Small factories and warehouses lose hours to people pushing boxes and carts between the same few stations. They need a floor robot that carries goods on its deck or tows a cart, and finds its way by markers, so that nothing is laid in the floor and a route can change in a day. The buyer is an integrator who fits it to one site: he sets out the markers, bolts the site's own racks or conveyors to the deck, hitches the site's carts, and services it there with hand tools. It works indoors on dry floors among people on foot. One person must be able to push it aside when it has stopped.

The maker is a small builder of industrial vehicles with its own metalworking, finishing and assembly shops. Outside suppliers offer castings, mouldings, formed and printed plastics, machining, electronics and standard drive parts.

| Need | Target or limit |
|---|---|
| Volume | 50 a year |
| Deck load | 150 kg, its centre up to 80 mm off the deck's middle, both ways |
| Towed load | 500 kg on level floor, 0.5 m/s |
| Speed with deck load | 1 m/s |
| Floor, deck loaded, no cart | 5° slope, 10 mm step, 50 mm gap |
| Duty | 8 h on one charge, travelling half the time |
| Supply | 24 V, as the site's chargers |
| Size over everything | 700 wide, 950 long, 480 mm high |
| Turning on the spot | within a 1.6 m circle |
| Mass | 120 kg at most |
| Carts | flat drawbar eye for a 16 mm pin, up to 25 thick, 77 mm above the floor; 1,000 N pull |
| Person ahead at full speed | halt within 1.5 m; ISO 3691-4 |
| Cost | €9,000 to build, €25,000 for tooling |

---

## What the floor asks of the wheels

I take the robot at 100 kg, so 250 kg laden.

- **Slope:** 250 × 9.81 × sin 5° = 214 N, or 11 N m at each of two driven 200 mm wheels.
- **Step:** a 125 mm castor needs √(62.5² − 52.5²) / 52.5 = 0.646 of its load to climb 10 mm. With 52% of the weight on the castors that is 0.646 × 1,270 = 820 N. A load 80 forward adds 1,471 × 80 / 390 = 300 N to them, and the push rises to 1,010 N.
- **Gap:** the same castor sinks 5 mm into a 50 mm gap, so the step governs.
- **Cart:** 500 kg rolls with about 120 N and starts with about 300 N (estimates).

## Turning in an aisle and standing on four wheels

| Choice | Option | Verdict |
|---|---|---|
| Steering | Two driven wheels, two castors | Chosen: two equal drives, no steering motor |
| | One driven, steered wheel | Adds a steering axis and puts all traction on one tyre |
| | Four roller wheels | Four drives to pay for, and small rollers meet the step |
| Uneven floor | Rigid frame | A twisted floor can unload a driven wheel |
| | Free rocker for the castors | Tips too easily |
| | Rocker with caged springs | Chosen |
| Battery | Lead, 24 V | About 40 kg: the robot would reach some 130 kg |
| | Lithium iron phosphate, 60 Ah | Chosen: 13.5 kg |

The driven wheels stand near the tail, 500 apart. The far bumper corner sweeps √(178² + 529²) + 125 = 683 mm about the axle's middle, a circle of 1.37 m.

A free rocker supports the nose like one wheel midway between the castors. Under a load 80 aside and 80 forward, the support triangle is only about 60 mm wide to that side. So two springs, each caged at 520 N and 115 from the pivot, keep the rocker level up to 60 N m. Beyond that one gives way, and rubber buffers end the travel at 3°. One castor on a 10 mm step tilts the rocker 1.6°.

## Drives that fit back to back

Each wheel has a 400 W, 24 V motor and a flat 30:1 helical gearbox: 1.27 × 30 × 0.9 = 34 N m rated. The drivers allow 50 N m, under the gearbox's 52. At 3,000 rpm the robot runs at 1.05 m/s. A worm gearbox would be cheap, but it wastes torque and resists being pushed by hand.

The motor sits 95 above the axle and points inward. The two brake bodies end 14 mm apart, so the drives fill the width and the wheels stay inside the side panels. Each 1.3 N m brake holds 39 N m at the wheel against the slope's 11.

The gearbox takes no thrust from the wheel, as the axle floats 0.5 each way in its hollow shaft. The axle runs in two 6205 bearings with centres 25 apart, and the wheel's middle overhangs the outer one by 16.5. With the load aside and back, about 1,050 N on one wheel gives that bearing 1,050 × 41.5 / 25 = 1.7 kN, and a side force of 300 N at the tyre adds 300 × 100 / 25 = 1.2 kN. Its static rating is about 7.8 kN. Two dowels set each drive bracket on the frame, and four M10 screws hold it.

## A frame that plugs together

Two 5 mm side plates carry everything. Cross members stand in their slots and notches and are welded, so the plates do most of the jigging. A bolted profile frame would need no welding, but adds joints and brackets in the load path.

The rocker's channel is of S355, because a step taken at speed twists it. I estimate 700 N m at the pivot, still to be tested.

Racks bolt through 16 mm holes in the deck into M10 threads in two 30 × 15 steel bars. The threads lie 14 mm inside the side plates, so a rack doesn't bend the 6 mm deck plate. With the load 80 toward one bar, that bar takes 1,005 N: at its middle 1,005 × 408 / 4 = 103 N m, or 114 MPa across the screw hole. Goods across mid-deck bend the plate itself: 1,471 × 408 / 4 on 437 × 6² / 6 mm³ is 57 MPa.

The hitch pin spans ears 28 apart: 1,000 × 36 / 4 = 9 N m, or 22 MPa in a 16 mm pin. The rear plate behind it, 105 high and 10 thick, bends between the side plates: 1,000 × 408 / 4 on 105 × 10² / 6 mm³ is 58 MPa.

## Battery low, electronics above

The height limit sets the stack. The battery stands on a floor pan 55 above the ground and ends at 276. The electronics plate lies on rubber mounts at 315, and its tallest unit ends at 388, under a deck whose underside is at 414. The battery's tray slides out through the right side, so neither the deck nor its rack comes off for a change.

Electronics take about 80 W for 8 h and travel about 100 W for 4 h: 1.04 kWh of the battery's 1.54.

## Seeing markers and people

Two cameras 240 apart read the markers and give distance. Their range, and a change of route within a day, have to be tried on a site. Each looks through a ring of infrared lamps behind a dark pane. A safety laser scanner looks out of the slot between bumper and nose, and a sensing edge wraps the bumper. Their stop signals go through a safety relay, which the robot's controller can't overrule.

Counting a trip at 1.1 m/s, 0.1 s response and 0.2 s lost to a failed ramp, the way to a halt is 1.1 × 0.3 + 1.1² / (2 × 0.8) = 1.09 m.

A second scanner at the tail would strain the cost. Instead, backward travel is held to 0.1 m/s.

## Pieces for fifty a year

Tooling money decides the covers. An injection mould for a nose 594 wide could take the whole allowance, and laid-up glass fibre costs hours on each one. Vacuum forming needs one simple hollow tool a cover, and asks for draft, generous root radii and trimmed openings.

| Pieces | Material | Process |
|---|---|---|
| Front and rear covers | ABS, 3 mm | vacuum-formed, routed, painted |
| Side, front and rear plates, floor pan | S235 | laser, folded where needed, welded |
| Rocker channel | S355 | laser, folded |
| Side panels, rim rails, cover and light brackets, battery tray | DC01 | laser, folded |
| Deck plate, switch and display panels | aluminium 5052 | laser; the deck also chamfered and countersunk |
| Camera bar | aluminium 6061 | milled, both seats in one set-up |
| Hubs, housings, axles, plungers | C45 | turned |
| Lamp hoods | PA12 | powder-printed |
| Port cap, slide strips | acetal | turned; laser |

Motors, gearboxes, brakes, castors, wheels, battery, sensors and switches are bought.

## Wiring, assembly and service

Cables run from the electronics plate through snap-in holders. The rear cover's controls share one 24-pole plug, with loops that let the cover be drawn back first. Scanner and edge plug into two sockets in the front plate.

1. Weld and coat the frame; fit the rocker and set its springs.
2. Lift each drive in from below; add wheels, rails and hitch.
3. Fit cameras, electronics and harness.
4. Slide on both covers, then the bumper.
5. Slide in the battery; hang the side panels; close the deck.

Side panels lift off their hooks, so daily service starts without touching the covers. A coin opens the right one, a 3 mm hexagon key the left.

## Check against the brief

| Target | Verdict |
|---|---|
| Deck load 150 kg | Met for the deck's strength: 114 of 235 MPa in the deck bar, 57 of at least 130 in the plate. The stress in the rocker's channel at a step has still to be worked out and tested |
| Load centre 80 mm off | Estimated 100 on flat floor, to be tested; **missed** on twisted floor, about 50. The castors must stand 90 further forward under a longer nose: the driven wheels then keep 2,450 − 1,570 × 390 / 480 = 1,170 N, not 880. The 80 has to be tested again, also braking on a twisted floor, where the lighter driven wheel may still lift |
| Tow 500 kg | To be tested: 300 N to start, about 390 N of grip with an empty deck |
| 1 m/s | Met: 1.05 |
| Slope 5° | Met for the climb: 11 of 34 N m, and 214 N of at least 570 N of grip. **Missed** for a full-speed halt on the way down with the load 80 forward: it asks 214 + 250 × 0.8 = 414 N. With the laden robot's centre of mass at least 330 high (estimate), 414 × 330 / 390 = 350 N leaves the driven wheels, and they grip only (880 − 350) × 0.65 = 340 N. The moved castors raise this to about 570 N; a safe downhill speed and ramp for tall loads must still be worked out and tested |
| Step, gap | Gap to be tested with the load centred. The step is **missed** from a standstill there: 820 of 1,000 N, but friction must reach about 0.7, and I count on 0.65. Both **missed** from a standstill with the load 80 forward: the step asks 1,010 N and the gap about 690, and the tyres grip about 570. The moved castors cut the gap to 560 of 760 N; for the step the controller backs off 0.4 m at creep and returns at 0.5 m/s, as 250 × 0.5² / 2 = 31 J outdoes a lift of 1,570 × 0.01 = 16 J, even with the castors as drawn. This run has still to be proved |
| 8 h | To be tested: 1.04 of 1.54 kWh |
| 24 V | Met on board: 25.6 V battery. Not shown for the site's chargers: the buyer must be asked whether they suit lithium iron phosphate, at most 29.2 V and 30 A, and can take a plug that bridges the socket's pilot contacts |
| Pushed aside by one person | To be tested: a button on the rear slope, held down, opens both brakes |
| Size | Met as drawn: 606 of 700 wide, 843 of 950 long with the hitch, 428 of 480 high with the port's cap. With the castors moved it is 933 long, which leaves 17 for the edge at the tail, so the length is still open |
| Turning circle | Met: 1.37 of 1.6 m, and 1.54 with the castors moved. The speed monitor must then allow 0.18 m/s between the wheels, not the present 0.2: at 0.2 the longer nose would swing at 0.2 × 770 / 500 = 0.31 m/s, and at 0.18 it keeps to 0.28, under the 0.3 that I allow |
| Mass | Rated 100 kg; the pieces add up to an estimated 106 before cables. To be weighed with the longer nose and the added edge |
| Drawbar, 1,000 N | Met: 28 mm gap for a 25 mm eye, 77 above the floor; 22 of 305 MPa in the pin, 58 of 235 in the rear plate |
| Halt in 1.5 m, ISO 3691-4 | To be tested: 1.09 m worked out for level floor. The standard also waits for the edge round tail and flanks |
| Cost | Not costed; formed covers, the slotted frame, bought drives and a single scanner serve it. Parts, labour and tools must be priced against €9,000 and €25,000 before release |

The weak spots are my trade-offs. The tail and flanks have no sensor, so the robot only creeps backward. It can still press someone against a wall, so a sensing edge on the safety relay must run round tail and flanks; how it covers the hitch within the 950 mm length, and comes off with the side panels, has to be worked out. At 0.1 m/s the 0.1 s response alone would squeeze the bumper's 10 mm of rubber flat, so this edge needs deeper rubber, or slower creep and turns. Tyre grip, not motor torque, limits towing, and a full cart can't be towed up a 5° slope. A wet floor may defeat the 10 mm step.

The model that follows doesn't yet have the castors moved, or the edge round tail and flanks. Both hold up its release, as people could be hurt without them. So do the halt down a slope, until its speed and ramp are worked out and tested, and the controller's run at a step, until it is proved on the 10 mm step.

design.py (build123d, millimetres) builds the pieces and their assembly, and ends with product, the parts list, where each made piece names the folder of its shop programs. Its other words: bodies: what moves as one, the first standing still; joins: how the copies of a body hold; joints: a tree, each at 0 in the pose drawn; stops: copies that meet at the end of a range; couples: gears, screws, belts and cables; followers: pushed along until they touch; rolls: how it runs on the floor; springs: their two ends; cables: drawn only; order: each copy with the way it comes from, and how far; show: about six seconds of the product at work; along: threaded on before the wire is fixed; carries: the load of its use; yearly: how many are made in a year; spec: the ratings, loads, sizes and flows of such a product; drives: what moves each axis; tools: tool points with their payload. Part 1 of 5:

FILE: design.py
"""Marker-guided transport robot: two driven wheels, two castors on a rocker, a stereo camera in the nose."""
import math
from functools import cache

from build123d import *


# ---- Outside. The nose points to -y, and +x is the robot's left side.
HEIGHT = 420
HALF = 295  # side panels, from the middle
SILL = 45  # lower edge of covers and frame
SEAM_F, SEAM_R = -168, 254  # where the covers meet the side panels
SEAM_GAP = 0.8
CREASE, SHOULDER = 340, 20  # above this height the sides lean in by this angle
RIM_X, RIM_LOW, RIM_TOP, RIM_R = 297, 381, 413, 23
DECK_W, DECK_F, DECK_R, DECK_T, DECK_CORNER = 544, -225, 292, 6, 10
DECK_BREAK = 0.5  # chamfer on the deck's rim and attachment holes, where hands and loads meet them
ROW_F, ROW_R = -187, 250  # rows of deck screws
DECK_SCREW_X = (-225, 0, 225)
LOAD_X, LOAD_HOLE = (-190, 190), 16  # M10 threads for attachments
PORT, PORT_D, CAP_D, CAP_H = (-250, -80), 25, 38, 8
CAP_ROUNDS = (3, 4.5)  # lower and upper edge of the cap; a fingernail goes under the lower one

WALL, GATHER, DESK_GATHER = 3, 0.7, 0.8  # mean wall of the formed covers, which thin in their deepest corners
DRAFT, SHOULDER_DRAFT = 1.5, 2.4  # so that the covers leave their tools
FORM_PAST, FORM_LOW = 15, 22  # the formed shell before it is trimmed
NOSE_Y, NOSE_Z, NOSE_R, NOSE_BOW, BROW_R = -389, 190, 500, 650, 50
NOSE_HALF, NOSE_CORNER = 289.5, 12
CAP_LOW, CAP_CORNER = 378, 6  # where the rounded top of the covers begins
CHIN_Y, CHIN_Z, SKIRT_Z = -303, 133, 107  # slot above the bumper
CHEEK_Y, CHEEK_Z, CHEEK_R, CHEEK_STEP = -261, 140, 335, 40  # curved step in the nose's sides
HATCH_X, HATCH_F, HATCH_R = 245, -208, 272  # opening under the deck
EYE_X, EYE_Y, EYE_Z = 120, -346, 248  # camera axis on the floor of its pocket
EYE_YAW, EYE_LEAN, EYE_TAPER = 6, 8, 12
EYE = [(54, 191), (203, 213), (212, 300), (61, 288)]  # pocket's corners (x, z)
EYE_CORNERS = [27, 19, 17, 23]
EYE_LEDGE, PANE_T, PANE_PLAY, LIP = 10.5, 2, 1.5, 5
TAPE_T, TAPE_IN = 1.5, 5  # foam tape behind the panes
TAIL_Y, TAIL_BOW, TAIL_CORNER = 401, 1300, 50  # the tail from above
SLOPE_Z, SLOPE = 275, 24
SLOPE_CORNERS = [(0, 100), (395, 25)]  # height, and radius of the slope's corners there
TAIL_RIM_Y, TAIL_RIM_BOW = 392, 850
BULGE, BULGE_SIZE, BULGE_ROOT = (172, 350, 60), (112, 62.5, 120), 25  # swellings behind the wheels
NOTCH_X, NOTCH_Z = 100, 108  # opening for the hitch
DESK_Z, DESK_H, DESK_TAPER = 332, 68, 12  # controls on the rear slope
DISPLAY_W, DISPLAY_DEPTH = 156, 14
SWITCHES_X, SWITCHES_W, SWITCHES_DEPTH = -174, 140, 16
STOP_X = 135
PANEL_HOLE = 22.3  # IEC 60947-5-1 panel switches
ROOT, POCKET_ROOT = 5, 4  # radii in the hollow edges of the formed covers
ROUTED_R = 8  # corners that the router leaves
DESK_LEDGE, DESK_SCREW_IN, DESK_SCREW_V, DESK_T = 14, 9.5, 20, 2
DESK_PLAY, DESK_SPAN = 6, (-35, 26)  # the panels on their pockets' floors
PANEL_T, SKIN_T = 2, 1.2  # side panels; rim rails, recess, hooks and guards
PANEL_TOP, PANEL_LIP = 366, 11
PANEL_SCREWS_Y, FIX_Z = (SEAM_F + 13, SEAM_R - 13), 275
CUP_D, CUP_OD, CUP_H, CUP_FLOOR = 14, 17, 7, 1.5
LATCH_Y, LATCH_HOLE, LATCH_FLAT = (SEAM_F + 48, SEAM_R - 48), 22.3, 20.2  # in the battery door
RECESS_Y, RECESS_Z, RECESS_X = (-132, -40), (166, 319), 279
SOUNDER_Z, SOUNDER_HOLE, SOUNDER_PCD = 272, 48, 60
CHARGE_Z, CHARGE_HOLE, CHARGE_PITCH = 205, 24, 28
RECESS_MID = sum(RECESS_Y) / 2
BAY_Y = (SEAM_F + SEAM_R) / 2  # middle of the side bays
LIGHT_X, LIGHT_Z, LIGHT_L = 278, 370, 200
DISPLAY_U, DISPLAY_CUT, START_U, START_HOLE = -22, (68, 30), 42, 19.2
KEY_U, RELEASE_U, SERVICE_U, SERVICE_HOLE = 28, -7, -40, 16.2
BUMPER_X, BUMPER_Y, BUMPER_R, BUMPER_Z, BUMPER_T = 288, -393, 110, (40, 104), 2
BUMPER_END, BUMPER_LIP, BUMPER_ROUND = CHEEK_Y - 2, 9, 1.5
EDGE_Z, EDGE_H, EDGE_OUT, EDGE_RAIL, EDGE_END = 60, 18, 15, 5, -270
SCANNER_Y, SCANNER_Z, SCANNER_PITCH, SCANNER_TAP = -348, 45, 56, 8
SCANNER_BODY, SCANNER_H = (80, 52), 86  # width and height of the case in the bumper, and height with the head: the smallest size of IEC 61496-3 type 3 scanners
SCANNER_HEAD, SCANNER_WAIST, SCANNER_WINDOW = 68, 54, (59, 82)  # collar and cap, the foot of the conical window, and its limits in height
SCANNER_HOLE = SCANNER_HEAD + 4

# ---- Frame
EDGE_BREAK = 0.3  # on the open cut edges of frame, bumper and side panels, before they are welded and coated
CLEAR = {3: 3.4, 4: 4.5, 5: 5.5, 6: 6.6, 8: 9, 10: 11}  # ISO 273 medium
CLINCH_HOLE = {3: 4.2, 5: 6.4, 6: 8.75}
INNER, PLATE_T = 204, 5  # inner face and thickness of the side plates
OUTER = INNER + PLATE_T
DECK_UNDER = HEIGHT - DECK_T
BAR_W, BAR_T, BAR_L = 30, 15, 480
FRONT_Y, FRONT_LIP, FRONT_R = -296, 38, 6
BACK_Y, BACK_T, BACK_TOP = 355, 10, 150
TUBE, TUBE_T, TUBE_Y, TUBE_Z = 30, 4, (-72, 158), 285
ARCH_Y, ARCH_Z, ARCH_KNEE, ARCH_LEAN = (-286, -78), 185, 85, 30  # room for the castors
BATTERY_Y, BATTERY_SIZE = 43, (330, 168, 210)
PAN_W, PAN_L, PAN_Z, PAN_T, PAN_LEG = 198, 562, 55, 3, 22
DOORWAY_W, DOORWAY_TOP, DOORWAY_STEP, PAN_PLAY = 184, 318, (92, 100), 1  # the doorway is wider below its step, where the pan goes through
PLATE_TAIL, PLATE_KNEE = 285, (200, 290)  # the side plates' rear ends are cut back under the cover
HORN_Y, HORN_KNEE, HORN_LOW = -276, 370, 144  # their front ends reach under the nose and carry it
TRIM_Y, TRIM_T, TRIM_LEG, TRIM_SQUEEZE = (-268, -212), 4, (2, 8), 0.5  # rubber between horn and nose
CHIN_PAD, CHIN_PAD_X, CHIN_PAD_Z = (20, 5), 190, 119  # rubber pads that pass a push on the nose to the front plate
TAB_PLAY, TUBE_PLAY, TAB_WEB = 0.1, 0.2, 8  # the cross members stand in slots of the side plates: play all round, and web to the edge
FRONT_TAB, BACK_TAB, CHANNEL_TAB, PAN_TAB = (152, 204), (70, 125), 44, 40  # limits in z, or widths
SIDE_WINDOWS = [(-158, -96, 250, 322), (186, 240, 256, 312), (-76, 16, 348, 396), (70, 162, 348, 396), (-276, -218, 252, 368)]  # limits in y and z
FRONT_WINDOW, SCREW_WINDOW, PAN_WINDOW = (14, 178, 136, 192), (-30, 30, 64, 88), (92, 160, 84)
WING_T, WING_H, WING_IN, WING_OUT, WING_PITCH = 2.5, 110, 26, 30, 36  # cover brackets
WING_X = HALF - PANEL_T - CUP_H
WING_STEP = (11, 38)  # from this y on the bracket's flange reaches only so far up and down
DOOR_PAD, DOOR_PAD_Y = (18, 60, 10), 15  # foam that the latches squeeze to 7
WING_SCREW_Y = 16
BOSS_X, BOSS_PITCH, BOSS = 274, 80, (28, 20, 24)
HOOK_Y, HOOK_W, HOOK_X, HOOK_DROP, HOOK_SLOT = (BATTERY_Y - 49, BATTERY_Y + 49), 45, 272.6, 9, 3.2
TOP_HOOK_Y, TOP_HOOK_W, TOP_HOOK_Z = (SEAM_F + 21, SEAM_R - 21), 15, FIX_Z + WING_STEP[1] + 1.5  # an unfastened panel leans out until these catch the brackets, and is lifted by its upper edge
LUG, LUG_Z, DOOR_LEAN = (12, 20), FIX_Z - WING_STEP[1] - 1, 2.2  # lugs under the brackets keep the door down until it leans out by this angle
RAIL_LOW, RAIL_LIP, RAIL_NOTCH, RAIL_SCREW_Z = 358, 272, 22, 368  # under a load the lip comes down on the light bracket
SIDE_SCREWS_Y = (BAY_Y - 140, BAY_Y + 140)
SHELF_Z, SHELF_LOW, SHELF_SCREW_Z, SHELF_T = 350, 326, 336, 3  # light bracket
LIGHT_BOARD, LIGHT_PITCH, LIGHT_BOARD_Z, LIGHT_POST = (236, 22), 224, 367, 16
LEAD_Z, LEAD_HOLE, LIGHT_PLUG = 388, 12, 96  # way of the light's cable
BOARD_T, POST = 1.6, 8
HOLDER_HOLE, HOLDER_H = 6.5, 5.5  # cable holders: their hole, and the cable's height over the face
HOLDERS_X, CHANNEL_HOLDERS_Z = (26, -26), 208  # under the deck bars and on the rocker's channel
BAY_HOLDERS_Y, BAY_HOLDERS_Z = -60, (222, 236, 250, 312)  # on the left side plate

# ---- Drives, drawn about the axle with z outward from the robot's middle and y upward
AXLE_Y, WHEEL_D, WHEEL_W, TRACK = 246, 200, 50, 500
AXLE_Z = WHEEL_D / 2
DRIVE_T, DRIVE_W, DRIVE_SPAN = 10, 150, (-52, 145)  # drive bracket
DRIVE_IN = INNER - DRIVE_T
FRAME_BOLTS = [(u, v) for u in (-62, 62) for v in (-25, 125)]
DOWEL_D, DOWEL_L, DOWEL_HOLE, DRIVE_DOWELS = 8, 14, 8.05, [(-62, 50), (62, 50)]  # ISO 2338; both side plates are reamed for them in line, after welding
GEARBOX_BOLTS = [(u, v) for u in (-43, 43) for v in (-36, 36)]
HOUSING_PCD, HOUSING_FLANGE, HOUSING_FLANGE_T, HOUSING_D, HOUSING_END = 84, 100, 11, 68, 252
SPIGOT_D, SPIGOT_L, SHOULDER_D = 62, 6, 45
BEARING_BORE, BEARING_D, BEARING_W, BEARING_LAND = 25, 52, 15, 32  # 6205, sealed on both sides
BEARING_SEAT = BEARING_BORE + 0.01  # k6
BEARING_Z = (201, 226)
CLIP_Z, CLIP_SLOT, SEAL_Z = BEARING_Z[1] + BEARING_W, 2.15, 245  # DIN 472 52 x 2
AXLE_SPAN, AXLE_END_D, AXLE_TAP = (133.5, 274), 22, 22
AXLE_FLOAT = 0.5  # each way in the hollow shaft, so that only the housing's bearings take thrust
AXLE_KEYS = [(163, 8, 7, 50, 4, BEARING_BORE), (258, 6, 6, 25, 3.5, AXLE_END_D)]  # DIN 6885: middle, width, height, length, depth, shaft
HUB_NECK, HUB_FLANGE, HUB_FLANGE_Z, HUB_PILOT, HUB_END, WHEEL_PCD = 35, 90, (255, 265), 45, 275, 70
HUB_KEYWAY = AXLE_END_D / 2 + 2.8
WASHER_D, WASHER_T, WHEEL_DISC = 34, 6, 8  # the end washer spans the hub's bore under a fully tightened M8 screw
GEARBOX_L, GEARBOX_W, LAY_V, MOTOR_V = 61, 104, 56, 95
GEARS = [(13, 65), (16, 96)]  # pitch diameters of the two stages
GEARBOX_IN = DRIVE_IN - GEARBOX_L
MOTOR_L, MOTOR_D, MOTOR_FLANGE, MOTOR_PITCH = 97, 100, 10, 84
MOTOR_BACK = GEARBOX_IN - MOTOR_L
GUARD_Z, GUARD_FLAT, GUARD_REACH, GUARD_X, GUARD_SCREWS = 207, 45, 99, 279, [(AXLE_Y - 25, 190), (AXLE_Y + 25, 190)]

# ---- Rocker
ROCKER_Y, ROCKER_Z, ROCK, CASTOR_X = -182, 188, 3, 175
BEAM, BEAM_T, BEAM_L = 50, 3, 400
PIVOT_D, PIVOT_BOSS_D, PIVOT_BOSS_L, PIVOT_SPAN = 20, 36, 65, (-43, 51)
CHANNEL_W, CHANNEL_TOP, CHANNEL_R, CHANNEL_LOW = 72, 232, 10, 163
CHANNEL_DEEP = 130  # a step twists the channel
CHANNEL_EDGE, CHANNEL_ROUNDS = [(30, CHANNEL_DEEP), (130, 178), (INNER, ARCH_Z + 5)], [20, 100, 0]  # the legs rise gently over the castor seats
SEAT, SEAT_T = (85, 100), 8  # castor plates
BUFFER_X, BUFFER_D, BUFFER_H = 170, 20, 10
KEEPER, KEEPER_T, KEEPER_BITE, KEEPER_SCREWS = (50, 22), 3, 3, [(-16, ROCKER_Z + 20), (16, ROCKER_Z + 20)]
CHANNEL_BACK = ROCKER_Y + CHANNEL_W / 2 + PLATE_T
PLUNGER_X, PLUNGER_LIFT, PLUNGER_PLAY = 115, 8, 0.5  # two caged springs on greased plungers keep the rocker level up to 60 N m, and give 83 N m at its buffers
PLUNGER_L, PLUNGER_FOOT, PLUNGER_COLLAR, PLUNGER_GUIDE, PLUNGER_STEM = 104, (16, 27), (36, 4), 23, (10, 25)  # length; diameter and length of foot, collar and thread, and diameter inside the spring
PLUNGER_SOCKET, PLUNGER_PILOT = (5.05, 5), (5.2, 7)  # size and depth of the socket for a 5 mm hexagon key (ISO 2936), and of the hole it is broached in
SPRING_WIRE, SPRING_D, SPRING_COILS, SPRING_FREE, SPRING_L = 4.5, 34, 5, 64, 48  # 32.5 N/mm, 520 N as fitted
BRIDGE_T, BRIDGE_W, BRIDGE_SPAN, BRIDGE_PITCH, BRIDGE_L = 3, 40, 42, 76, 92
BEAM_TOP, BRIDGE_Z = ROCKER_Z + BEAM / 2, CHANNEL_TOP + PLATE_T
SPRING_SEAT = PLUNGER_FOOT[1] + PLUNGER_COLLAR[1]
BRIDGE_H = BEAM_TOP + SPRING_SEAT + SPRING_L - BRIDGE_Z
PLUNGER_AT = [(s * PLUNGER_X, ROCKER_Y) for s in (1, -1)]
BRIDGE_SCREWS = [(x + s * BRIDGE_PITCH / 2, y) for x, y in PLUNGER_AT for s in (-1, 1)]

# ---- Hitch, bumper mount and cameras
HITCH_Z, HITCH_PLATE, HITCH_T, HITCH_GAP, HITCH_Y, HITCH_D, EAR_W = 77, (120, 54), 8, 28, 415, 16, 40
HITCH_BOLTS = [(u, HITCH_Z + v) for u in (-46, 46) for v in (-14, 14)]
HITCH_HEAD, HITCH_PIN_L, HITCH_CLIP, HITCH_EYE = (24, 12), 56, 46.2, 17.5  # the upright pin stands behind the tail, and drops through a cart's flat drawbar eye
HITCH_CROSS, HITCH_CHAIN = 4, 6  # holes across the pin, for its clip and its chain, and the latter's height in the head
MOUNTING_X, MOUNTING_T, MOUNTING_LOW, MOUNTING_Z = 150, 4, 50, 76  # the bumper's bracket
UPSTAND_X, UPSTAND_Z, UPSTAND_GAP = 84, 123, 3  # it stands up into a notch of the nose, so that its screws are driven through the scanner's slot
BUMPER_BOLTS = [(x, 114) for x in (-72, -48, 48, 72)]
BUMPER_DOWELS, BUMPER_DOWEL_HOLE = [(x, MOUNTING_Z) for x in (-118, 118)], 8.3
SCANNER_BOLTS = [(x, MOUNTING_Z) for x in (-19, 19)]
EDGE_LEAD_X = -125
BUMPER_LEADS, BUMPER_LEAD_HOLE = [(55, MOUNTING_Z), (-55, MOUNTING_Z)], 24  # sockets of the scanner and the sensing edge, and room for their plugs
M12_FLANGE, M12_TAIL, M12_PLUG = 4, 15, 46  # IEC 61076-2-101
EDGE_SCREW_X, EDGE_SCREW_Y = 166, -277
CAMERA, CAMERA_Y, CAMERA_L, CAMERA_SEAT = 29, -300, 30, 2
CAMERA_BAR, CAMERA_BAR_Y = (330, 48, 14), -312
CAMERA_BAR_TOP = EYE_Z - CAMERA / 2 + CAMERA_SEAT
CAMERA_BAR_Z = CAMERA_BAR_TOP - CAMERA_BAR[2]
CAMERA_SCREWS = [(0, CAMERA_Y + 6), (-7, CAMERA_Y + 24), (7, CAMERA_Y + 24)]
BAR_SCREWS = [(x, -273) for x in (-155, -60, 60, 155)]
HOOD_D, HOOD_H, HOOD_BASE, HOOD_WALL, SHADE_D, HOOD_POST = 84, 21, 3, 2, 36, 6
HOOD_SCREWS = [(u, -EYE_Z + CAMERA_BAR_Z + 7) for u in (-23, 23)]
RING_D, RING_BORE, RING_PCD, RING_LEAD = 78, 38, 68, (0, 30)
FOAM_T, FOAM_SQUEEZE = 5, 1.5

# ---- Battery tray and electronics
STRIP, STRIP_X, STRIP_Y, STRIP_SCREWS_X = (20, 6), (-268, 200), (BATTERY_Y - 62, BATTERY_Y + 62), (-160, 160)
TRAY_T, TRAY_X, TRAY_LIP, TRAY_GRIP, TRAY_LOCK_X = 2, (-252, 208), 22, 52, -228
SKI_L, SKI_ANGLE = 22, 20  # the tray's nose is turned up, and rides onto the strips
TRAY_WING_X, TRAY_WING_Y, TRAY_WING_BACK = 205, 94.5, 169  # its wings are swept back at 45 degrees, and run under the guides
GUIDE_T, GUIDE_X, GUIDE_GAP, GUIDE_LEAD = 6, (-120, 204), 1.5, (20, 5)  # a leg at each guide's end stops the tray over its screw holes
CATCH, CATCH_T, CATCH_TAB, CATCH_X = (35, 4.5), 3, 15, -25  # wedges under the tray meet two screw heads when it is drawn 230, and are lifted over them
CATCH_Y, CATCH_SCREW_X = (BATTERY_Y - 30, BATTERY_Y + 30), -259
TRAY_Z = PAN_Z + PAN_T + STRIP[1]
BATTERY_Z = TRAY_Z + TRAY_T
BATTERY_TOP = BATTERY_Z + BATTERY_SIZE[2]
POLES = [(-120, BATTERY_Y - 55), (-120, BATTERY_Y + 55)]
STRAP_W, STRAP_T, STRAP_SCREW_X, BATTERY_PLAY, TRAY_SLEEVE = 30, 3, 182, 1, 10
STRAP_PAD, STRAP_PAD_X, STRAP_GAP = (30, 26, 10), 145, 7  # foam between strap and battery
STRAP_Z = BATTERY_TOP + STRAP_GAP
TRAY_HALF = BATTERY_SIZE[1] / 2 + BATTERY_PLAY
TRAY_FLOOR = TRAY_HALF - 8  # half the width of the tray beyond the battery
HANDLE_SCREWS, HANDLE_CAP = [(-120, BATTERY_Y), (120, BATTERY_Y)], (30, 28, 5)
RACK_X, RACK_Y, RACK_T, RACK_MOUNT_X = 192, (-150, 228), 5, 170
RACK_Z = TUBE_Z + TUBE / 2 + 15
RACK_TOP = RACK_Z + RACK_T
RACK_MOUNTS = [(x, y) for x in (-RACK_MOUNT_X, RACK_MOUNT_X) for y in TUBE_Y]
RACK_HOLE, RACK_HOLE_D = (-100, BATTERY_Y), 34
PLUG_X, PLUG_SCREWS = -190, [(-170, BATTERY_Y - 9.5), (-170, BATTERY_Y + 9.5)]
STOP_WALL, STOP_PLATE = 3.4, (56, 44, 1.5)  # the rear cover with its glue, and the plate that spreads a blow on the stop button
FOOT_T = 3  # flanges of the bought units
UNITS = {  # places, and the screws about each place
    "driver": ([(90, 183), (-90, 183)], [(u, v) for u in (-60, 60) for v in (-30, 30)]),
    "computer": ([(-82, -85)], [(u, v) for u in (-69, 69) for v in (-38, 38)]),
    "converter": ([(-140, -2)], [(-37, 0), (37, 0)]),
    "fuse": ([(-10, 15)], [(-42, 0), (42, 0)]),
    "bus": ([(-10, 83)], [(-42, 0), (42, 0)]),
    "branch": ([(-10, 49)], [(-42, 0), (42, 0)]),
    "diode": ([(145, -10)], [(-32, 0), (32, 0)]),
    "tail": ([(0, 180)], [(0, -26), (0, 26)]),
    "contactor": ([(85, 55)], [(0, -26), (0, 26)]),
    "relay": ([(160, 70)], [(0, -51), (0, 51)]),
    "monitor": ([(-132, 80)], [(-51, 0), (51, 0)])}
CONTROL_AT, CONTROL = (85, -80), (150, 100)
CONTROL_SCREWS = [(u, v) for u in (-70, 70) for v in (-45, 45)] + [(0, -31), (0, 31)]
SOCKETS = {  # middles of the controller's connectors
    "infrared right": (-52, -42), "infrared left": (-8, -42), "sounder": (14, -42), "light right": (34, -42), "light left": (54, -42),
    "supply": (-52, 41), "driver right": (-32, 42), "driver left": (-16, 42), "display": (0, 42), "start": (16, 42), "key": (32, 42), "safety": (52, 42),
    "converter": (-64, 14), "computer": (-62, -20)}
CAP_STEM, CAP_PLAY, CAP_GROOVE, CAP_RING = DECK_T, 0.2, (-4.4, -1.8), (21.5, 2)  # an O-ring, squeezed by an eighth, holds and seals the cap
SLIP = 0.04  # a pilot's play, taken off the shaft
SPACER_L = BEARING_Z[1] - BEARING_Z[0] - BEARING_W
INNER_SPACER, OUTER_SPACER = (BEARING_BORE + 0.2, BEARING_LAND), (SHOULDER_D, BEARING_D - 0.2)
SCANNER_BACK = FRONT_Y - MOUNTING_T
BAR_BORE, BAR_BORE_DEEP, HOOD_TAP = 6.5, 4, 10
STRIP_SINK = 0.5
UNIT_SCREWS = [(x + u, y + v) for places, screws in UNITS.values() for x, y in places for u, v in screws]
CONTROL_POSTS = [(CONTROL_AT[0] + u, CONTROL_AT[1] + v) for u, v in CONTROL_SCREWS]

# ---- Bought parts
LOW = (Align.CENTER, Align.CENTER, Align.MIN)
MESH_GAP, MOTOR_SHAFT, MOTOR_PILOT = 0.4, 12, 60
MOTOR_BEARINGS = (MOTOR_BACK + 21, GEARBOX_IN - 12)
STATOR_D, STATOR_BORE, STATOR_Z = 90, 52, (MOTOR_BACK + 36, GEARBOX_IN - 19)
MOTOR_PLUGS = {"power": (-14, MOTOR_BACK + 50), "signal": (14, MOTOR_BACK + 16)}
BRAKE_KEY_Z, BRAKE_KEY_DEEP = MOTOR_BACK - 9, 1.8  # DIN 6885 3 x 3 x 10
EDGE_SCREWS = [((s * EDGE_SCREW_X, BUMPER_Y, EDGE_Z), (0, 1, 0)) for s in (-1, 1)] + [((s * BUMPER_X, EDGE_SCREW_Y, EDGE_Z), (-s, 0, 0)) for s in (-1, 1)]
POLE_H = 10
PLUG_H, PLUG_SINK = 16, 2
DRIVER_SIZE, COMPUTER_SIZE, CONVERTER_SIZE, RELAY_SIZE, MONITOR_SIZE = (106, 68, 42), (126, 96, 48), (62, 44, 20), (45, 90, 62), (90, 22.5, 62)
TERMINALS = (-36, -20, 20, 36)  # blocks on the safety relay and the speed monitor
BLOCK_H, CONTACTOR_H, PORT_Z, PORT_OUT = 18, 48, 18, 6
FUSE_STUDS, BUS_STUDS, CONTACTOR_STUDS = [(-20, 0), (20, 0)], [(-24, 0), (-8, 0), (8, 0), (24, 0)], [(0, -9), (0, 9)]
BRANCH_STUDS, DIODE_STUDS = {"battery": (-26, -7), "brakes": (-4, -7), "control": (11, -7), "charge": (26, -7)}, [(14, 0), (-14, 0)]
TAIL_SIZE, TAIL_PLUG, TAIL_PLUG_Z = (40, 36, 36), (36, 46, 24), 23
CHARGE_FLANGE, CHARGE_THREAD = 2.5, 24
LATCH_L, LATCH_GRIP = 18, HALF - WING_X + WING_T
# Swivel castor
CASTOR_D = 125  # wheel diameter
CASTOR_W = 37  # tread width
CASTOR_CROWN = 4  # how far the tread falls off toward its edges
CASTOR_H = 155  # total height, floor to plate top
CASTOR_PL = 100  # plate length
CASTOR_PW = 85  # plate width
CASTOR_PT = 3  # plate thickness
CASTOR_HX = 80  # bolt holes apart, along the plate's length
CASTOR_HY = 60  # bolt holes apart, along its width
CASTOR_HOLE = 9  # bolt hole
CASTOR_OFF = 38  # axle behind the swivel axis
CASTOR_HUB = 44  # hub length, between the fork's legs
CASTOR_AXLE = 10  # axle bolt
CASTOR_T = 3  # fork sheet thickness
CASTOR_RACE = 64  # diameter of the swivel bearing
CASTOR_RH = 11  # height of the swivel bearing
# Spring-applied brake
BRAKE_OD = 66  # coil body's diameter
BRAKE_L = 29  # length from the mounting face
BRAKE_PCD = 56  # circle of the three mounting screws
BRAKE_HOLE = 3.2  # hole for a mounting screw
BRAKE_SLEEVE = 5.5  # diameter of the spacer sleeves round the screws
BRAKE_FLANGE = 3  # thickness of the steel flange on z = 0; 0 if the disc rubs on the machine's own face
BRAKE_DISC = 5  # friction disc's thickness
BRAKE_PLATE = 3  # armature plate's thickness
BRAKE_GAP = 0.2  # air gap; drawn released, as in travel
BRAKE_BORE = 10  # hub's bore, H7
BRAKE_KEY = 3  # keyway's width
BRAKE_KH = 1.4  # keyway's depth in the hub
BRAKE_HUB = 18  # hub's outer diameter
BRAKE_HL = 12  # hub's length
BRAKE_WIRE = 1.5  # lead's outer diameter
# Flanged bush
BUSH_BORE = 20  # shaft diameter
BUSH_OD = 26  # outside diameter
BUSH_L = 20  # length in all, flange included
BUSH_FLANGE = 32  # flange diameter
BUSH_T = 3  # flange thickness
BUSH_CH = 0.6  # chamfers
# Bore circlip
CLIP_T = 2  # ring thickness
CLIP_LUG = 6.7  # height of the lugs, across the ring
CLIP_B = 4.7  # ring's width opposite the gap
CLIP_HOLE = 2.5  # plier holes
CLIP_GROOVE = 55  # groove diameter
CLIP_GAP = 7.6  # gap between the lugs, fitted
# Shaft seal
SEAL_D = 35  # shaft diameter
SEAL_OD = 52  # outer diameter, of the housing's bore
SEAL_W = 7  # width
SEAL_DUST = 0  # dust lips: 0 for type A, 1 for type AS
# Rubber mount
MOUNT_D = 15  # diameter
MOUNT_H = 15  # height over the plates, without studs
MOUNT_THREAD = 4  # thread, major diameter
MOUNT_PLATE = 1.5  # thickness of the plates
MOUNT_LOW_STUD = [13]  # stud below the lower plate, none in kind C
MOUNT_LOW_NUT = []  # depth of the tapped hole in the lower plate, none in kinds A and B
MOUNT_TOP_STUD = [13]  # stud above the upper plate, none in kinds B and C
MOUNT_TOP_NUT = []  # depth of the tapped hole in the upper plate, none in kind A
# R-clip
RCLIP_D = 3.2  # wire diameter
RCLIP_L = 60  # length overall
RCLIP_PIN = HITCH_D  # diameter of the pin that the drawn clip sits on
# Stop button
ESTOP_D = 22  # threaded body in the hole
ESTOP_COLLAR = 29.5  # collar diameter
ESTOP_COLLAR_H = 11  # collar height
ESTOP_HEAD = 30  # mushroom head diameter
ESTOP_HEAD_H = 19  # head height
ESTOP_RISE = 39  # head's top above the panel, without a key
ESTOP_TRAVEL = 5  # travel to the latch
ESTOP_KEY_D = 0  # lock barrel in the head, 0 for twist release
ESTOP_PANEL = 2  # panel thickness that it is drawn for
ESTOP_MAX_PANEL = 5  # thickest panel
ESTOP_NUT = 29  # fixing ring diameter
ESTOP_NUT_H = 6  # fixing ring height
ESTOP_DEEP = 47  # depth behind the panel's front, without solder tabs
ESTOP_BLOCK_W = 10  # width of one contact block
ESTOP_BLOCK_L = 38  # length of the contact blocks
ESTOP_BLOCKS = 3  # contact blocks side by side
ESTOP_SCREW = 5.5  # head of a terminal screw, turned from behind (0: solder tabs)
ESTOP_TERM_W = 0  # solder tab's width (0: screw terminals)
ESTOP_TERM_T = 0  # solder tab's thickness
ESTOP_TERM_L = 0  # solder tab's length
# Key switch
KEYSW_BEZEL = 30  # bezel diameter
KEYSW_RIM = 9  # bezel height above the panel
KEYSW_FACE = 19  # diameter of the turning part in the bezel
KEYSW_TALL = 42  # highest point above the panel
KEYSW_DRAWN = 0  # pointer as drawn, left of upright
KEYSW_TURN = 45  # from off to carrying, and the other way to towing
KEYSW_PANEL = DESK_T  # panel thickness that the nut is drawn for
KEYSW_BLOCKS = 2  # double contact blocks, side by side, one for each way
KEYSW_DEPTH = 45  # depth behind the panel's front, without wires
# Start button
START_BARREL = 19  # barrel thread, major diameter
START_HEAD = 22  # head diameter
START_HEAD_H = 2  # head height
START_BUTTON = 14.5  # button diameter
START_RAISE = 0.3  # how far the button stands above the head
START_TRAVEL = 2.5  # button travel
START_THREAD_L = 16  # threaded length behind the panel's front
START_DEPTH = 30  # depth behind the panel's front, without the tabs
START_TABS = [[-4.75, 0], [0, 0], [4.75, 0], [0, -5], [0, 5]]  # tabs' places, x and y
START_TAB_L = 7  # tab length
START_NUT = 22  # nut across flats
START_PANEL = 2  # panel thickness for which the nut is drawn
START_RING = 17.5  # diameter of the light ring
RELEASE_TABS = [[-4.75, -3], [4.75, -3], [-4.75, 3], [4.75, 3]]  # the brake release is the same switch, with two poles and no light
# Hexagon standoff
HEXPOST_M = 3  # both threads, major diameter
HEXPOST_PITCH = 0.5  # thread pitch
HEXPOST_L = 8  # length of the hexagon, the height that it gives
HEXPOST_STUD = 6  # stud length
HEXPOST_AF = 5.5  # width across flats
HEXPOST_DEPTH = 6  # female thread depth


def tan(degrees):
    return math.tan(math.radians(degrees))


def sin(degrees):
    return math.sin(math.radians(degrees))


def cos(degrees):
    return math.cos(math.radians(degrees))


def rounded(points, radii):
    """A polygon with rounded corners; one radius for all, or one for each."""
    radii = radii if isinstance(radii, (list, tuple)) else [radii] * len(points)
    face = Face(Wire.make_polygon(points))
    if face.normal_at().Z < 0:
        face = Face(Wire.make_polygon(points[::-1]))
    for point, radius in zip(points, radii):
        if radius:
            face = face.fillet_2d(radius, [face.vertices().sort_by_distance(point)[0]])
    return face


def span(u0, u1, v0, v1, radius=0):
    """A rectangle between two pairs of limits."""
    return rounded([(u0, v0), (u1, v0), (u1, v1), (u0, v1)], radius)


def bent(points, t, radii):
    """The section of a folded sheet that lies to the left of the points; radii are inside."""
    points = [Vector(p) for p in points]
    radii = radii if isinstance(radii, (list, tuple)) else [radii] * (len(points) - 2)
    ways = [(b - a).normalized() for a, b in zip(points, points[1:])]
    lefts = [Vector(-w.Y, w.X) for w in ways]
    other = [p + (a + b) * (t / (1 + a.dot(b))) for p, a, b in zip(points, [lefts[0], *lefts], [*lefts, lefts[-1]])]
    outer = [a.cross(b).Z > 0 for a, b in zip(ways, ways[1:])]
    near = [0, *(r + t * o for r, o in zip(radii, outer)), 0]
    far = [0, *(r + t * (not o) for r, o in zip(radii, outer)), 0]
    return rounded(points + other[::-1], near + far[::-1])


def pairs(u, v, about=(0, 0)):
    """The four corners of a hole pattern."""
    return [(about[0] + a * u, about[1] + b * v) for a in (-1, 1) for b in (-1, 1)]


def ring_of(radius, count, start=0):
    return [(radius * cos(start + 360 * k / count), radius * sin(start + 360 * k / count)) for k in range(count)]


def holes(points, d):
    """Round cut-outs in the open sketch."""
    with Locations(points):
        Circle(d / 2, mode=Mode.SUBTRACT)


def at_x(x):
    """Sketch plane with y and z as its axes; it extrudes toward +x."""
    return Plane.YZ.offset(x)


def at_y(y):
    """Sketch plane with x and z as its axes; it extrudes toward -y."""
    return Plane.XZ.offset(-y)


def at_z(z):
    return Plane.XY.offset(z)


# ---- Formed covers. Each body is the outside for t = 0 and the room inside for t = WALL.
def eased(t, gather=GATHER):
    """How much an inside radius differs from the outside one; the sheet gathers a little in tight edges."""
    return t * gather


def plan(seam, reach, bow, half, corner, draft=DRAFT):
    """A cover from above: drafted sides, two corners and a bowed end, left long past the seam."""
    way, inner = math.copysign(1, reach - seam), bow - corner
    middle = reach - way * bow
    side = (half - corner / cos(draft) + way * (seam - middle) * tan(draft)) * cos(draft)
    angle = math.degrees(math.asin(side / inner)) - draft
    cx, cy = inner * sin(angle), middle + way * inner * cos(angle)
    turn = [(cx + corner * sin(a), cy + way * corner * cos(a)) for a in (90 - draft, (90 - draft + angle) / 2, angle)]
    right = [(half + 2 * FORM_PAST * tan(draft), seam - 2 * way * FORM_PAST), *turn]
    left = [(-x, y) for x, y in right]
    return Face(Wire([
        Edge.make_line(*right[:2]), Edge.make_three_point_arc(*right[1:]), Edge.make_three_point_arc(right[3], (0, reach), left[3]),
        Edge.make_three_point_arc(*left[:0:-1]), Edge.make_line(left[1], left[0]), Edge.make_line(left[0], right[0])]))


def roll_over(radius, z, t):
    """How far a round top edge stands out from where it leaves the flat top."""
    return math.sqrt(max((radius - t) ** 2 - max(z - RIM_TOP + radius, 0) ** 2, 0))


def nose_reach(z, t):
    centre, rise = NOSE_Y + NOSE_R, RIM_TOP - BROW_R - NOSE_Z
    if z - NOSE_Z < rise * (NOSE_R - t) / (NOSE_R - BROW_R):
        return centre - math.sqrt((NOSE_R - t) ** 2 - (z - NOSE_Z) ** 2)
    return centre - math.sqrt((NOSE_R - BROW_R) ** 2 - rise ** 2) - roll_over(BROW_R, z, t)


def tail_reach(z, t):
    return TAIL_RIM_Y - RIM_R + roll_over(RIM_R, z, t)


def crown(seam, reach, centre, t):
    """The rounded top of a cover, lofted through plans that tip a little for draft."""
    with BuildPart() as top:
        for angle in range(0, 91, 10):
            z = CAP_LOW + (RIM_TOP - t - CAP_LOW) * sin(angle)
            y, out = reach(z, t), roll_over(RIM_R, z, t)
            tip = math.copysign(DRAFT * sin(angle), -y)
            with BuildSketch(Plane(Pos(0, seam, z) * Rot(tip, 0, 0) * Pos(0, -seam, 0))):
                add(plan(seam, y, abs(y - centre), RIM_X - RIM_R + out, CAP_CORNER + out))
        loft()
    return top.part


def scoop(floor, corners, radii, taper, t):
    """A pocket with a flat, slanted floor and walls that open along y."""
    way = math.copysign(1, floor.z_dir.Y)
    with BuildPart() as pocket:
        for out in (-40, 70):
            with BuildSketch(at_y(floor.origin.Y + way * out)):
                add(rounded(corners, radii))
                offset(amount=out * tan(taper) + t / cos(taper))
        loft()
        split(bisect_by=floor.offset(-t))
        fillet(pocket.faces().filter_by(floor)[0].edges(), POCKET_ROOT + t)
    return pocket.part


def eye_floor(side):
    normal = Vector(side * tan(EYE_YAW), -1, tan(EYE_LEAN))
    return Plane((side * EYE_X, EYE_Y, EYE_Z), x_dir=(1, side * tan(EYE_YAW), 0), z_dir=normal)


def eye_corners(side):
    return [(side * x, z) for x, z in EYE]


def desk(x, depth=0):
    """The plane that touches the rear slope at x, sunk by depth."""
    bow = TAIL_BOW - (DESK_Z - SLOPE_Z) * tan(SLOPE)
    yaw = math.degrees(math.asin(x / bow))
    place = (x, TAIL_Y - TAIL_BOW + bow * cos(yaw), DESK_Z)
    return Plane(place, x_dir=(-cos(yaw), sin(yaw), 0), z_dir=(sin(yaw) * cos(SLOPE), cos(yaw) * cos(SLOPE), sin(SLOPE))).offset(-depth)


DESKS = [(0, DISPLAY_W, DISPLAY_DEPTH), (SWITCHES_X, SWITCHES_W, SWITCHES_DEPTH)]


def desk_corners(x, width, depth, less=0):
    o = desk(x, depth).origin
    return [(o.X + u * (width / 2 - less), o.Z + v * (DESK_H / 2 - less)) for u, v in ((-1, -1), (1, -1), (1, 1), (-1, 1))]


def desk_screws(width):
    return pairs(width / 2 - DESK_SCREW_IN, DESK_SCREW_V)


def rim_of(part, pocket):
    """The edges where a pocket breaks through the skin."""
    faces = [f for f in part.faces() if len(f.inner_wires()) > 0]
    return [e for f in faces for w in f.inner_wires() if pocket.distance_to(w.edges()[0] @ 0.5) < 0.01 for e in w.edges()]


@cache
def front_body(t):
    axis = NOSE_Y + NOSE_BOW
    past = SEAM_F + 2 * FORM_PAST
    with BuildPart() as body:
        with BuildSketch(at_x(0)):
            with BuildLine():
                bow = ThreePointArc(*[(nose_reach(z, t), z) for z in (0, NOSE_Z, CAP_LOW)])
                Polyline(bow @ 1, (axis, CAP_LOW), (axis, 0), bow @ 0)
            make_face()
        revolve(axis=Axis((0, axis, 0), (0, 0, 1)))
        with BuildSketch():
            Polygon(*[(s * (NOSE_HALF - t + (y - SEAM_F) * tan(DRAFT)), y) for s, y in ((1, past), (-1, past), (-1, -HEIGHT), (1, -HEIGHT))], align=None)
        extrude(amount=HEIGHT, mode=Mode.INTERSECT)
        fillet([e for e in body.edges() if e.bounding_box().size.Z > NOSE_Z and abs(e.center().X) > 1 and e.center().Y < SEAM_F], NOSE_CORNER - t)
        with BuildPart() as cheeks:  # the side stands out behind a curved step
            for x in (NOSE_HALF - 12, HALF + 4):
                grow = (HALF - 2 - x) * tan(CHEEK_STEP) - t / cos(CHEEK_STEP)
                with BuildSketch(at_x(x)):
                    with Locations((CHEEK_Y + CHEEK_R, CHEEK_Z)):
                        Circle(CHEEK_R + grow)
                    add(span(CHEEK_Y - grow, past, 0, CHEEK_Z))
                    add(span(-HEIGHT, past, 0, CAP_LOW - 3), mode=Mode.INTERSECT)
            loft()
            split(bisect_by=Plane((HALF - t, SEAM_F, 0), z_dir=(-1, tan(DRAFT), 0)))
            mirror(about=Plane.YZ)
        flank = lambda p: abs(abs(p.X) - NOSE_HALF + t - (p.Y - SEAM_F) * tan(DRAFT)) < 0.01
        fillet([e for e in body.edges() if flank(e @ 0.5) and (e @ 0.5).Y > CHEEK_Y - 10 and 1 < (e @ 0.5).Z < CREASE and (e @ 0.5).Y < SEAM_F], ROOT + t)
        add(crown(SEAM_F, nose_reach, axis, t))
        with BuildPart(mode=Mode.SUBTRACT):  # groove under the rim
            run = tan(SHOULDER_DRAFT)
            lean = lambda z: HALF - t / cos(SHOULDER) - (z - CREASE) * tan(SHOULDER) + 3 * FORM_PAST * run
            top = RIM_LOW + t - 3 * FORM_PAST * tan(DRAFT)
            with BuildSketch(at_y(SEAM_F + 3 * FORM_PAST)):
                add(rounded([(lean(top), top), (lean(SLOPE_Z), top), (lean(SLOPE_Z), SLOPE_Z)], [ROOT + t, 0, 0]))
            extrude(amount=250, dir=(-run, -1, tan(DRAFT)))
            mirror(about=Plane.YZ)
        for side in (1, -1):
            eaves = body.faces().filter_by(GeomType.PLANE).sort_by_distance((side * (RIM_X - 6), SEAM_F, RIM_LOW + t))[0]
            fillet(eaves.edges().sort_by_distance((side * HEIGHT, CHEEK_Y + 40, RIM_LOW))[0], LIP - t)
        with BuildSketch(at_x(0)):  # slot for the scanner's beam under the chin
            add(rounded([(CHIN_Y + t, 0), (CHIN_Y + t, CHIN_Z + t), (CHIN_Y - 100, CHIN_Z + t + 100 * tan(DRAFT)), (CHIN_Y - 100, 0)], [0, ROOT + t, 0, 0]))
        extrude(amount=HALF + 10, both=True, mode=Mode.SUBTRACT)
        chin = body.faces().filter_by(GeomType.PLANE).sort_by_distance((0, CHIN_Y - 40, CHIN_Z))[0]
        fillet([e for e in chin.edges() if e.length < 2 * NOSE_HALF - 50 or e.geom_type != GeomType.LINE], LIP - eased(t))
        for side in (1, -1):
            pocket = scoop(eye_floor(side), eye_corners(side), EYE_CORNERS, EYE_TAPER, t)
            add(pocket, mode=Mode.SUBTRACT)
            fillet(rim_of(body.part, pocket), LIP - eased(t))
        split(bisect_by=Plane((0, SEAM_F, FORM_LOW + t), z_dir=(0, tan(2 * DRAFT), 1)))
    return body.part


def swelling(t):
    with BuildPart() as ball:
        Sphere(1, rotation=(0, 0, -90))
        scale(by=tuple(size - t for size in BULGE_SIZE))
    return ball.part


@cache
def rear_body(t):
    centre = TAIL_Y - TAIL_BOW
    eaves = Plane((0, SEAM_R, RIM_LOW + t), z_dir=(0, -tan(DRAFT), 1))
    past = at_y(SEAM_R - FORM_PAST - 5)
    under = lambda part: [e for e in part.faces().filter_by(eaves).sort_by(Axis.Z)[0].edges() if e.center().Y > SEAM_R]
    with BuildPart() as rim:
        add(crown(SEAM_R, tail_reach, TAIL_RIM_Y - TAIL_RIM_BOW, t))
        split(bisect_by=eaves)
        split(bisect_by=past, keep=Keep.BOTTOM)
        fillet(under(rim), LIP - eased(t))
    with BuildPart() as body:
        for z, corner in SLOPE_CORNERS:  # shoulders and rear slope
            y = TAIL_Y - (z - SLOPE_Z) * tan(SLOPE) - t / cos(SLOPE)
            with BuildSketch(at_z(z)):
                add(plan(SEAM_R, y, y - centre, HALF - (z - CREASE) * tan(SHOULDER) - t / cos(SHOULDER), corner - t, SHOULDER_DRAFT))
        loft()
        split(bisect_by=past, keep=Keep.BOTTOM)
        with BuildSketch():
            add(plan(SEAM_R, TAIL_Y - t, TAIL_BOW - t, HALF - t, TAIL_CORNER - t))
        extrude(amount=HEIGHT, dir=(0, 0, 1), mode=Mode.INTERSECT)
        slope = body.part
        add(rim.part)
        fillet([e for e in under(body) if slope.distance_to(e @ 0.5) < 0.01], ROOT + t)
        with Locations(BULGE, (-BULGE[0], *BULGE[1:])):  # swellings behind the wheels
            add(swelling(t))
        split(bisect_by=Plane((0, SEAM_R, FORM_LOW + t), z_dir=(0, -tan(2 * DRAFT), 1)))
        fillet([e for e in body.edges().filter_by(GeomType.BSPLINE) if BULGE[2] < (e @ 0.5).Z < SLOPE_Z - 100], BULGE_ROOT + t)
        for x, width, depth in DESKS:
            pocket = scoop(desk(x, depth), desk_corners(x, width, depth), 10, DESK_TAPER, t)
            add(pocket, mode=Mode.SUBTRACT)
            fillet(rim_of(body.part, pocket), LIP - eased(t, DESK_GATHER))
    return body.part


@cache
def make_front_cover():
    with BuildPart() as cover:
        add(front_body(0))
        add(front_body(WALL), mode=Mode.SUBTRACT)
        with BuildSketch(at_x(0)):
            add(rounded([(SEAM_F, SILL), (SEAM_F, HEIGHT), (-HEIGHT, HEIGHT), (-HEIGHT, SKIRT_Z), (CHEEK_Y, SKIRT_Z), (CHEEK_Y, SILL)], 0))
        extrude(amount=HALF + 10, both=True, mode=Mode.INTERSECT)
        with BuildSketch(at_z(RIM_LOW + 15)):
            add(span(-HATCH_X, HATCH_X, HATCH_F, 0, ROUTED_R))
        extrude(amount=30, mode=Mode.SUBTRACT)
        for side in (1, -1):
            with BuildSketch(at_y(EYE_Y + 30)):
                add(rounded(eye_corners(side), EYE_CORNERS))
                offset(amount=-EYE_LEDGE)
            extrude(amount=60, mode=Mode.SUBTRACT)
        with BuildSketch(at_y(FRONT_Y)):  # notch for the bumper's bracket
            add(span(-UPSTAND_X - UPSTAND_GAP, UPSTAND_X + UPSTAND_GAP, SKIRT_Z - 3 * ROUTED_R, UPSTAND_Z + UPSTAND_GAP, ROUTED_R))
        extrude(amount=10, mode=Mode.SUBTRACT)
    return cover.part


@cache
def make_rear_cover():
    with BuildPart() as cover:
        add(rear_body(0))
        add(rear_body(WALL), mode=Mode.SUBTRACT)
        with BuildSketch(at_x(0)):
            add(span(SEAM_R, HEIGHT, SILL, HEIGHT))
        extrude(amount=HALF + 10, both=True, mode=Mode.INTERSECT)
        with BuildSketch(at_z(RIM_LOW + 15)):
            add(span(-HATCH_X, HATCH_X, 0, HATCH_R, ROUTED_R))
        extrude(amount=30, mode=Mode.SUBTRACT)
        with BuildSketch(at_y(HEIGHT)):
            add(span(-NOTCH_X, NOTCH_X, 0, NOTCH_Z, ROUTED_R))
            for x, width, depth in DESKS:
                add(rounded(desk_corners(x, width, depth, DESK_LEDGE), 5))
        extrude(amount=100, mode=Mode.SUBTRACT)
        with Locations(desk(STOP_X)):
            Cylinder(PANEL_HOLE / 2, 20, mode=Mode.SUBTRACT)
        for x, width, depth in DESKS:
            with Locations(desk(x, depth)), Locations(desk_screws(width)):
                Cylinder(CLEAR[3] / 2, 10, mode=Mode.SUBTRACT)
    return cover.part


# ---- Windows, deck and side panels
def eye_outline(side, less):
    """The floor of a window's pocket in its own plane, drawn in by less."""
    floor = eye_floor(side)
    spots = [floor.intersect(Axis((x, 0, z), (0, 1, 0))) for x, z in eye_corners(side)]
    flat = [floor.to_local_coords(Vector(p)) for p in spots]
    grow = [(p - floor.origin).Y * -tan(EYE_TAPER) for p in map(Vector, spots)]
    corners = [(p.X + (g - less) * math.copysign(1, p.X), p.Y + (g - less) * math.copysign(1, p.Y)) for p, g in zip(flat, grow)]
    return rounded(corners, [r + g + 3 - less for r, g in zip(EYE_CORNERS, grow)])


def make_window():
    with BuildPart() as pane:
        with BuildSketch():
            add(eye_outline(1, PANE_PLAY))
        extrude(amount=PANE_T)
    return pane.part

def make_window_tape():
    with BuildPart() as tape:
        with BuildSketch():
            add(eye_outline(1, TAPE_IN))
            add(eye_outline(1, EYE_LEDGE), mode=Mode.SUBTRACT)
        extrude(amount=TAPE_T)
    return tape.part


def make_cover_boss():
    wide, deep, high = BOSS
    wall = HALF - WALL - BOSS_X
    with BuildPart() as boss:
        with BuildSketch():  # its outer face follows the cover's draft
            add(rounded([(wall - wide, 0), (wall - wide, -deep), (wall - deep * tan(DRAFT), -deep), (wall, 0)], [2, 2, 0, 0]))
        extrude(amount=high / 2, both=True)
        with BuildSketch(at_y(0)):
            Circle(3)
        extrude(amount=12, mode=Mode.SUBTRACT)
    return boss.part


def deck_blank():
    with BuildPart() as blank:
        with BuildSketch(at_z(DECK_UNDER)):
            add(span(-DECK_W / 2, DECK_W / 2, DECK_F, DECK_R, DECK_CORNER))
            holes([(x, y) for x in LOAD_X for y in (ROW_F, ROW_R)], LOAD_HOLE)
        extrude(amount=DECK_T)
    return blank.part


def make_deck_plate():
    with BuildPart() as deck:
        add(deck_blank())
        chamfer(deck.edges().group_by(Axis.Z)[-1] + deck.faces().sort_by(Axis.Z)[0].outer_wire().edges(), DECK_BREAK)
        with Locations((*PORT, HEIGHT)):
            CounterSinkHole(PORT_D / 2, PORT_D / 2 + 0.6, counter_sink_angle=90)  # lead-in for the cap's O-ring
        with Locations([(x, y, HEIGHT) for x in DECK_SCREW_X for y in (ROW_F, ROW_R)]):
            CounterSinkHole(CLEAR[6] / 2, HEADS["ISO7046"][6][0] / 2, counter_sink_angle=90)  # ISO 7046 M6
    return deck.part


def turned(points, radii=0):
    """A piece of the lathe from its half section (radius, z)."""
    with BuildPart() as piece:
        with BuildSketch(Plane.XZ):
            add(rounded(points, radii))
        revolve(axis=Axis.Z)
    return piece.part


def make_port_cap():
    stem, root, (low, top) = (PORT_D - CAP_PLAY) / 2, CAP_RING[0] / 2, CAP_GROOVE
    groove = [(stem, low), (root, low), (root, top), (stem, top)]
    return turned([(0, -CAP_STEM), (stem - 0.5, -CAP_STEM), (stem, 0.5 - CAP_STEM), *groove, (stem, 0), (CAP_D / 2, 0), (CAP_D / 2, CAP_H), (0, CAP_H)], [0] * 8 + [*CAP_ROUNDS, 0])


def make_rim_rail():
    front, rear = SEAM_F + SEAM_GAP, SEAM_R - SEAM_GAP
    with BuildPart() as rail:
        with BuildSketch(at_y(rear)):
            add(bent([(RAIL_LIP, RIM_LOW), (RIM_X, RIM_LOW), (RIM_X, RIM_TOP), (OUTER, RIM_TOP), (OUTER, RAIL_LOW)], SKIN_T, [SKIN_T, RIM_R - SKIN_T, SKIN_T]))
        extrude(amount=rear - front)
        with BuildSketch(at_z(RAIL_LOW)):  # clears the deck bar, whichever way round it is fitted
            for y in (front, rear):
                add(span(INNER, BAR_L / 2 + 3, y - RAIL_NOTCH, y + RAIL_NOTCH, 3))
        extrude(amount=HEIGHT, mode=Mode.SUBTRACT)
        with BuildSketch(at_z(RIM_TOP - 3)):
            with Locations((-PORT[0], PORT[1]), (-PORT[0], 2 * BAY_Y - PORT[1])):
                Circle(PORT_D / 2)
        extrude(amount=5, mode=Mode.SUBTRACT)
        with BuildSketch(at_x(OUTER)):
            with Locations([(y, RAIL_SCREW_Z) for y in SIDE_SCREWS_Y]):
                Circle(CLEAR[5] / 2)
            with Locations((BAY_Y, LEAD_Z)):
                Circle(LEAD_HOLE / 2)
        extrude(amount=SKIN_T, mode=Mode.SUBTRACT)
    return rail.part


def make_light_bracket():
    half = (SEAM_R - SEAM_F) / 2 - WING_T - 1
    with BuildPart() as shelf:
        with BuildSketch(at_y(BAY_Y + half)):
            add(bent([(OUTER + SHELF_T, SHELF_LOW), (OUTER + SHELF_T, SHELF_Z), (LIGHT_X, SHELF_Z), (LIGHT_X, RIM_LOW - 0.5)], SHELF_T, SHELF_T))
        extrude(amount=2 * half)
        with BuildSketch(at_x(OUTER)):
            with Locations([(y, SHELF_SCREW_Z) for y in SIDE_SCREWS_Y]):
                Circle(CLEAR[5] / 2)
        extrude(amount=SHELF_T, mode=Mode.SUBTRACT)
        with BuildSketch(at_x(LIGHT_X - SHELF_T)):
            with Locations((BAY_Y, LIGHT_Z)):
                SlotOverall(LIGHT_L, 9)
            with Locations([(BAY_Y + s * LIGHT_PITCH / 2, LIGHT_BOARD_Z) for s in (-1, 1)]):
                Circle(CLINCH_HOLE[3] / 2)
        extrude(amount=SHELF_T, mode=Mode.SUBTRACT)
    return shelf.part


def make_diffuser():
    with BuildPart() as strip:
        with BuildSketch():
            RectangleRounded(LIGHT_L + 12, 18, 3)
        extrude(amount=PANE_T)
    return strip.part


def make_light_board():
    with BuildPart() as board:
        with BuildSketch():
            Rectangle(*LIGHT_BOARD)
            holes([(-LIGHT_PITCH / 2, 0), (LIGHT_PITCH / 2, 0)], 3.2)
        extrude(amount=BOARD_T)
    return board.part


def side_panel():
    top = (HALF - (PANEL_TOP - CREASE) * tan(SHOULDER), PANEL_TOP)
    with BuildPart() as panel:
        with BuildSketch(at_y(SEAM_R - SEAM_GAP)):
            add(bent([(HALF - PANEL_LIP, SILL), (HALF, SILL), (HALF, CREASE), top], PANEL_T, PANEL_T))
        extrude(amount=SEAM_R - SEAM_F - 2 * SEAM_GAP)
    return panel.part


def make_left_panel():
    with BuildPart() as panel:
        add(side_panel())
        with BuildSketch(at_x(HALF - PANEL_T)):
            add(span(*RECESS_Y, *RECESS_Z, 1))
            with Locations([(y, FIX_Z) for y in PANEL_SCREWS_Y]):
                Circle(CUP_D / 2)
        extrude(amount=PANEL_T, mode=Mode.SUBTRACT)
    return panel.part


def make_battery_door():
    with BuildPart() as door:
        add(side_panel())
        with BuildSketch(at_x(HALF - PANEL_T)):
            with Locations([(y, FIX_Z) for y in LATCH_Y]):
                Circle(LATCH_HOLE / 2)
            add(span(SEAM_F, SEAM_R, FIX_Z - LATCH_FLAT / 2, FIX_Z + LATCH_FLAT / 2), mode=Mode.INTERSECT)
        extrude(amount=PANEL_T, mode=Mode.SUBTRACT)
    return door.part


def foam_pad(long, wide, thick):
    with BuildPart() as pad:
        with BuildSketch():
            RectangleRounded(long, wide, 2)
        extrude(amount=thick)
    return pad.part


def make_door_pad():
    return foam_pad(*DOOR_PAD)


def make_recess_box():
    (y0, y1), (z0, z1), rim, ease = RECESS_Y, RECESS_Z, HALF - PANEL_T, SKIN_T + 0.6
    with BuildPart() as box:
        with BuildSketch(at_z(z0 + ease)):
            add(bent([(rim, y0), (RECESS_X, y0), (RECESS_X, y1), (rim, y1)], SKIN_T, SKIN_T))
        extrude(amount=z1 - z0 - 2 * ease)
        with BuildSketch(at_y(y1 - ease)):
            add(bent([(rim, z0), (RECESS_X, z0), (RECESS_X, z1), (rim, z1)], SKIN_T, SKIN_T))
        extrude(amount=y1 - y0 - 2 * ease)
        with BuildSketch(at_x(RECESS_X - SKIN_T)):
            with Locations((RECESS_MID, SOUNDER_Z)):
                Circle(SOUNDER_HOLE / 2)
                with Locations(ring_of(SOUNDER_PCD / 2, 3, 90)):
                    Circle(CLEAR[3] / 2)
            with Locations((RECESS_MID, CHARGE_Z)):
                Circle(CHARGE_HOLE / 2)
                with GridLocations(CHARGE_PITCH, CHARGE_PITCH, 2, 2):
                    Circle(CLEAR[3] / 2)
        extrude(amount=SKIN_T, mode=Mode.SUBTRACT)
    return box.part


def make_screw_cup():
    bore = CLEAR[5] / 2
    return turned([(bore, 0), (CUP_OD / 2, 0), (CUP_OD / 2, CUP_H), (CUP_D / 2, CUP_H), (CUP_D / 2, CUP_FLOOR), (bore, CUP_FLOOR)])


def hook(top, wide):
    skin = HALF - PANEL_T
    with BuildPart() as piece:
        with BuildSketch(at_y(0)):
            add(bent([(HOOK_X, top - HOOK_DROP), (HOOK_X, top), (skin, top), (skin, top + 24)], SKIN_T, SKIN_T))
        extrude(amount=wide / 2, both=True)
    return piece.part


def make_panel_hook():
    return hook(PAN_Z + PAN_T, HOOK_W)


def make_top_hook():
    return hook(TOP_HOOK_Z, TOP_HOOK_W)


def make_door_lug():
    (arm, leg), skin = LUG, HALF - PANEL_T
    with BuildPart() as lug:
        with BuildSketch(at_y(0)):
            add(bent([(skin, LUG_Z - leg), (skin, LUG_Z), (skin - arm, LUG_Z)], PANEL_T, PANEL_T))
        extrude(amount=TOP_HOOK_W / 2, both=True)
    return lug.part


def make_cover_bracket():
    """Drawn for the front left seam, about its own middle height."""
    with BuildPart() as wing:
        with BuildSketch():
            add(bent([(OUTER + WING_T, -WING_IN), (OUTER + WING_T, 0), (WING_X, 0), (WING_X, WING_OUT)], WING_T, WING_T))
        extrude(amount=WING_H / 2, both=True)
        with BuildSketch(at_x(OUTER)):
            with Locations([(-WING_SCREW_Y, s * WING_PITCH / 2) for s in (-1, 1)]):
                Circle(CLEAR[5] / 2)
        extrude(amount=WING_T, mode=Mode.SUBTRACT)
        with BuildSketch(at_x(WING_X - WING_T)):
            with Locations((PANEL_SCREWS_Y[0] - SEAM_F, 0)):
                Circle(CLINCH_HOLE[5] / 2)
            for s in (-1, 1):
                add(span(WING_STEP[0], 2 * WING_OUT, s * WING_STEP[1], s * WING_H, 1))
        extrude(amount=WING_T, mode=Mode.SUBTRACT)
        with BuildSketch(at_y(WING_T)):
            with Locations([(BOSS_X, s * BOSS_PITCH / 2) for s in (-1, 1)]):
                Circle(CLEAR[6] / 2)  # room for the cover to grow with heat
        extrude(amount=WING_T, mode=Mode.SUBTRACT)
    return wing.part
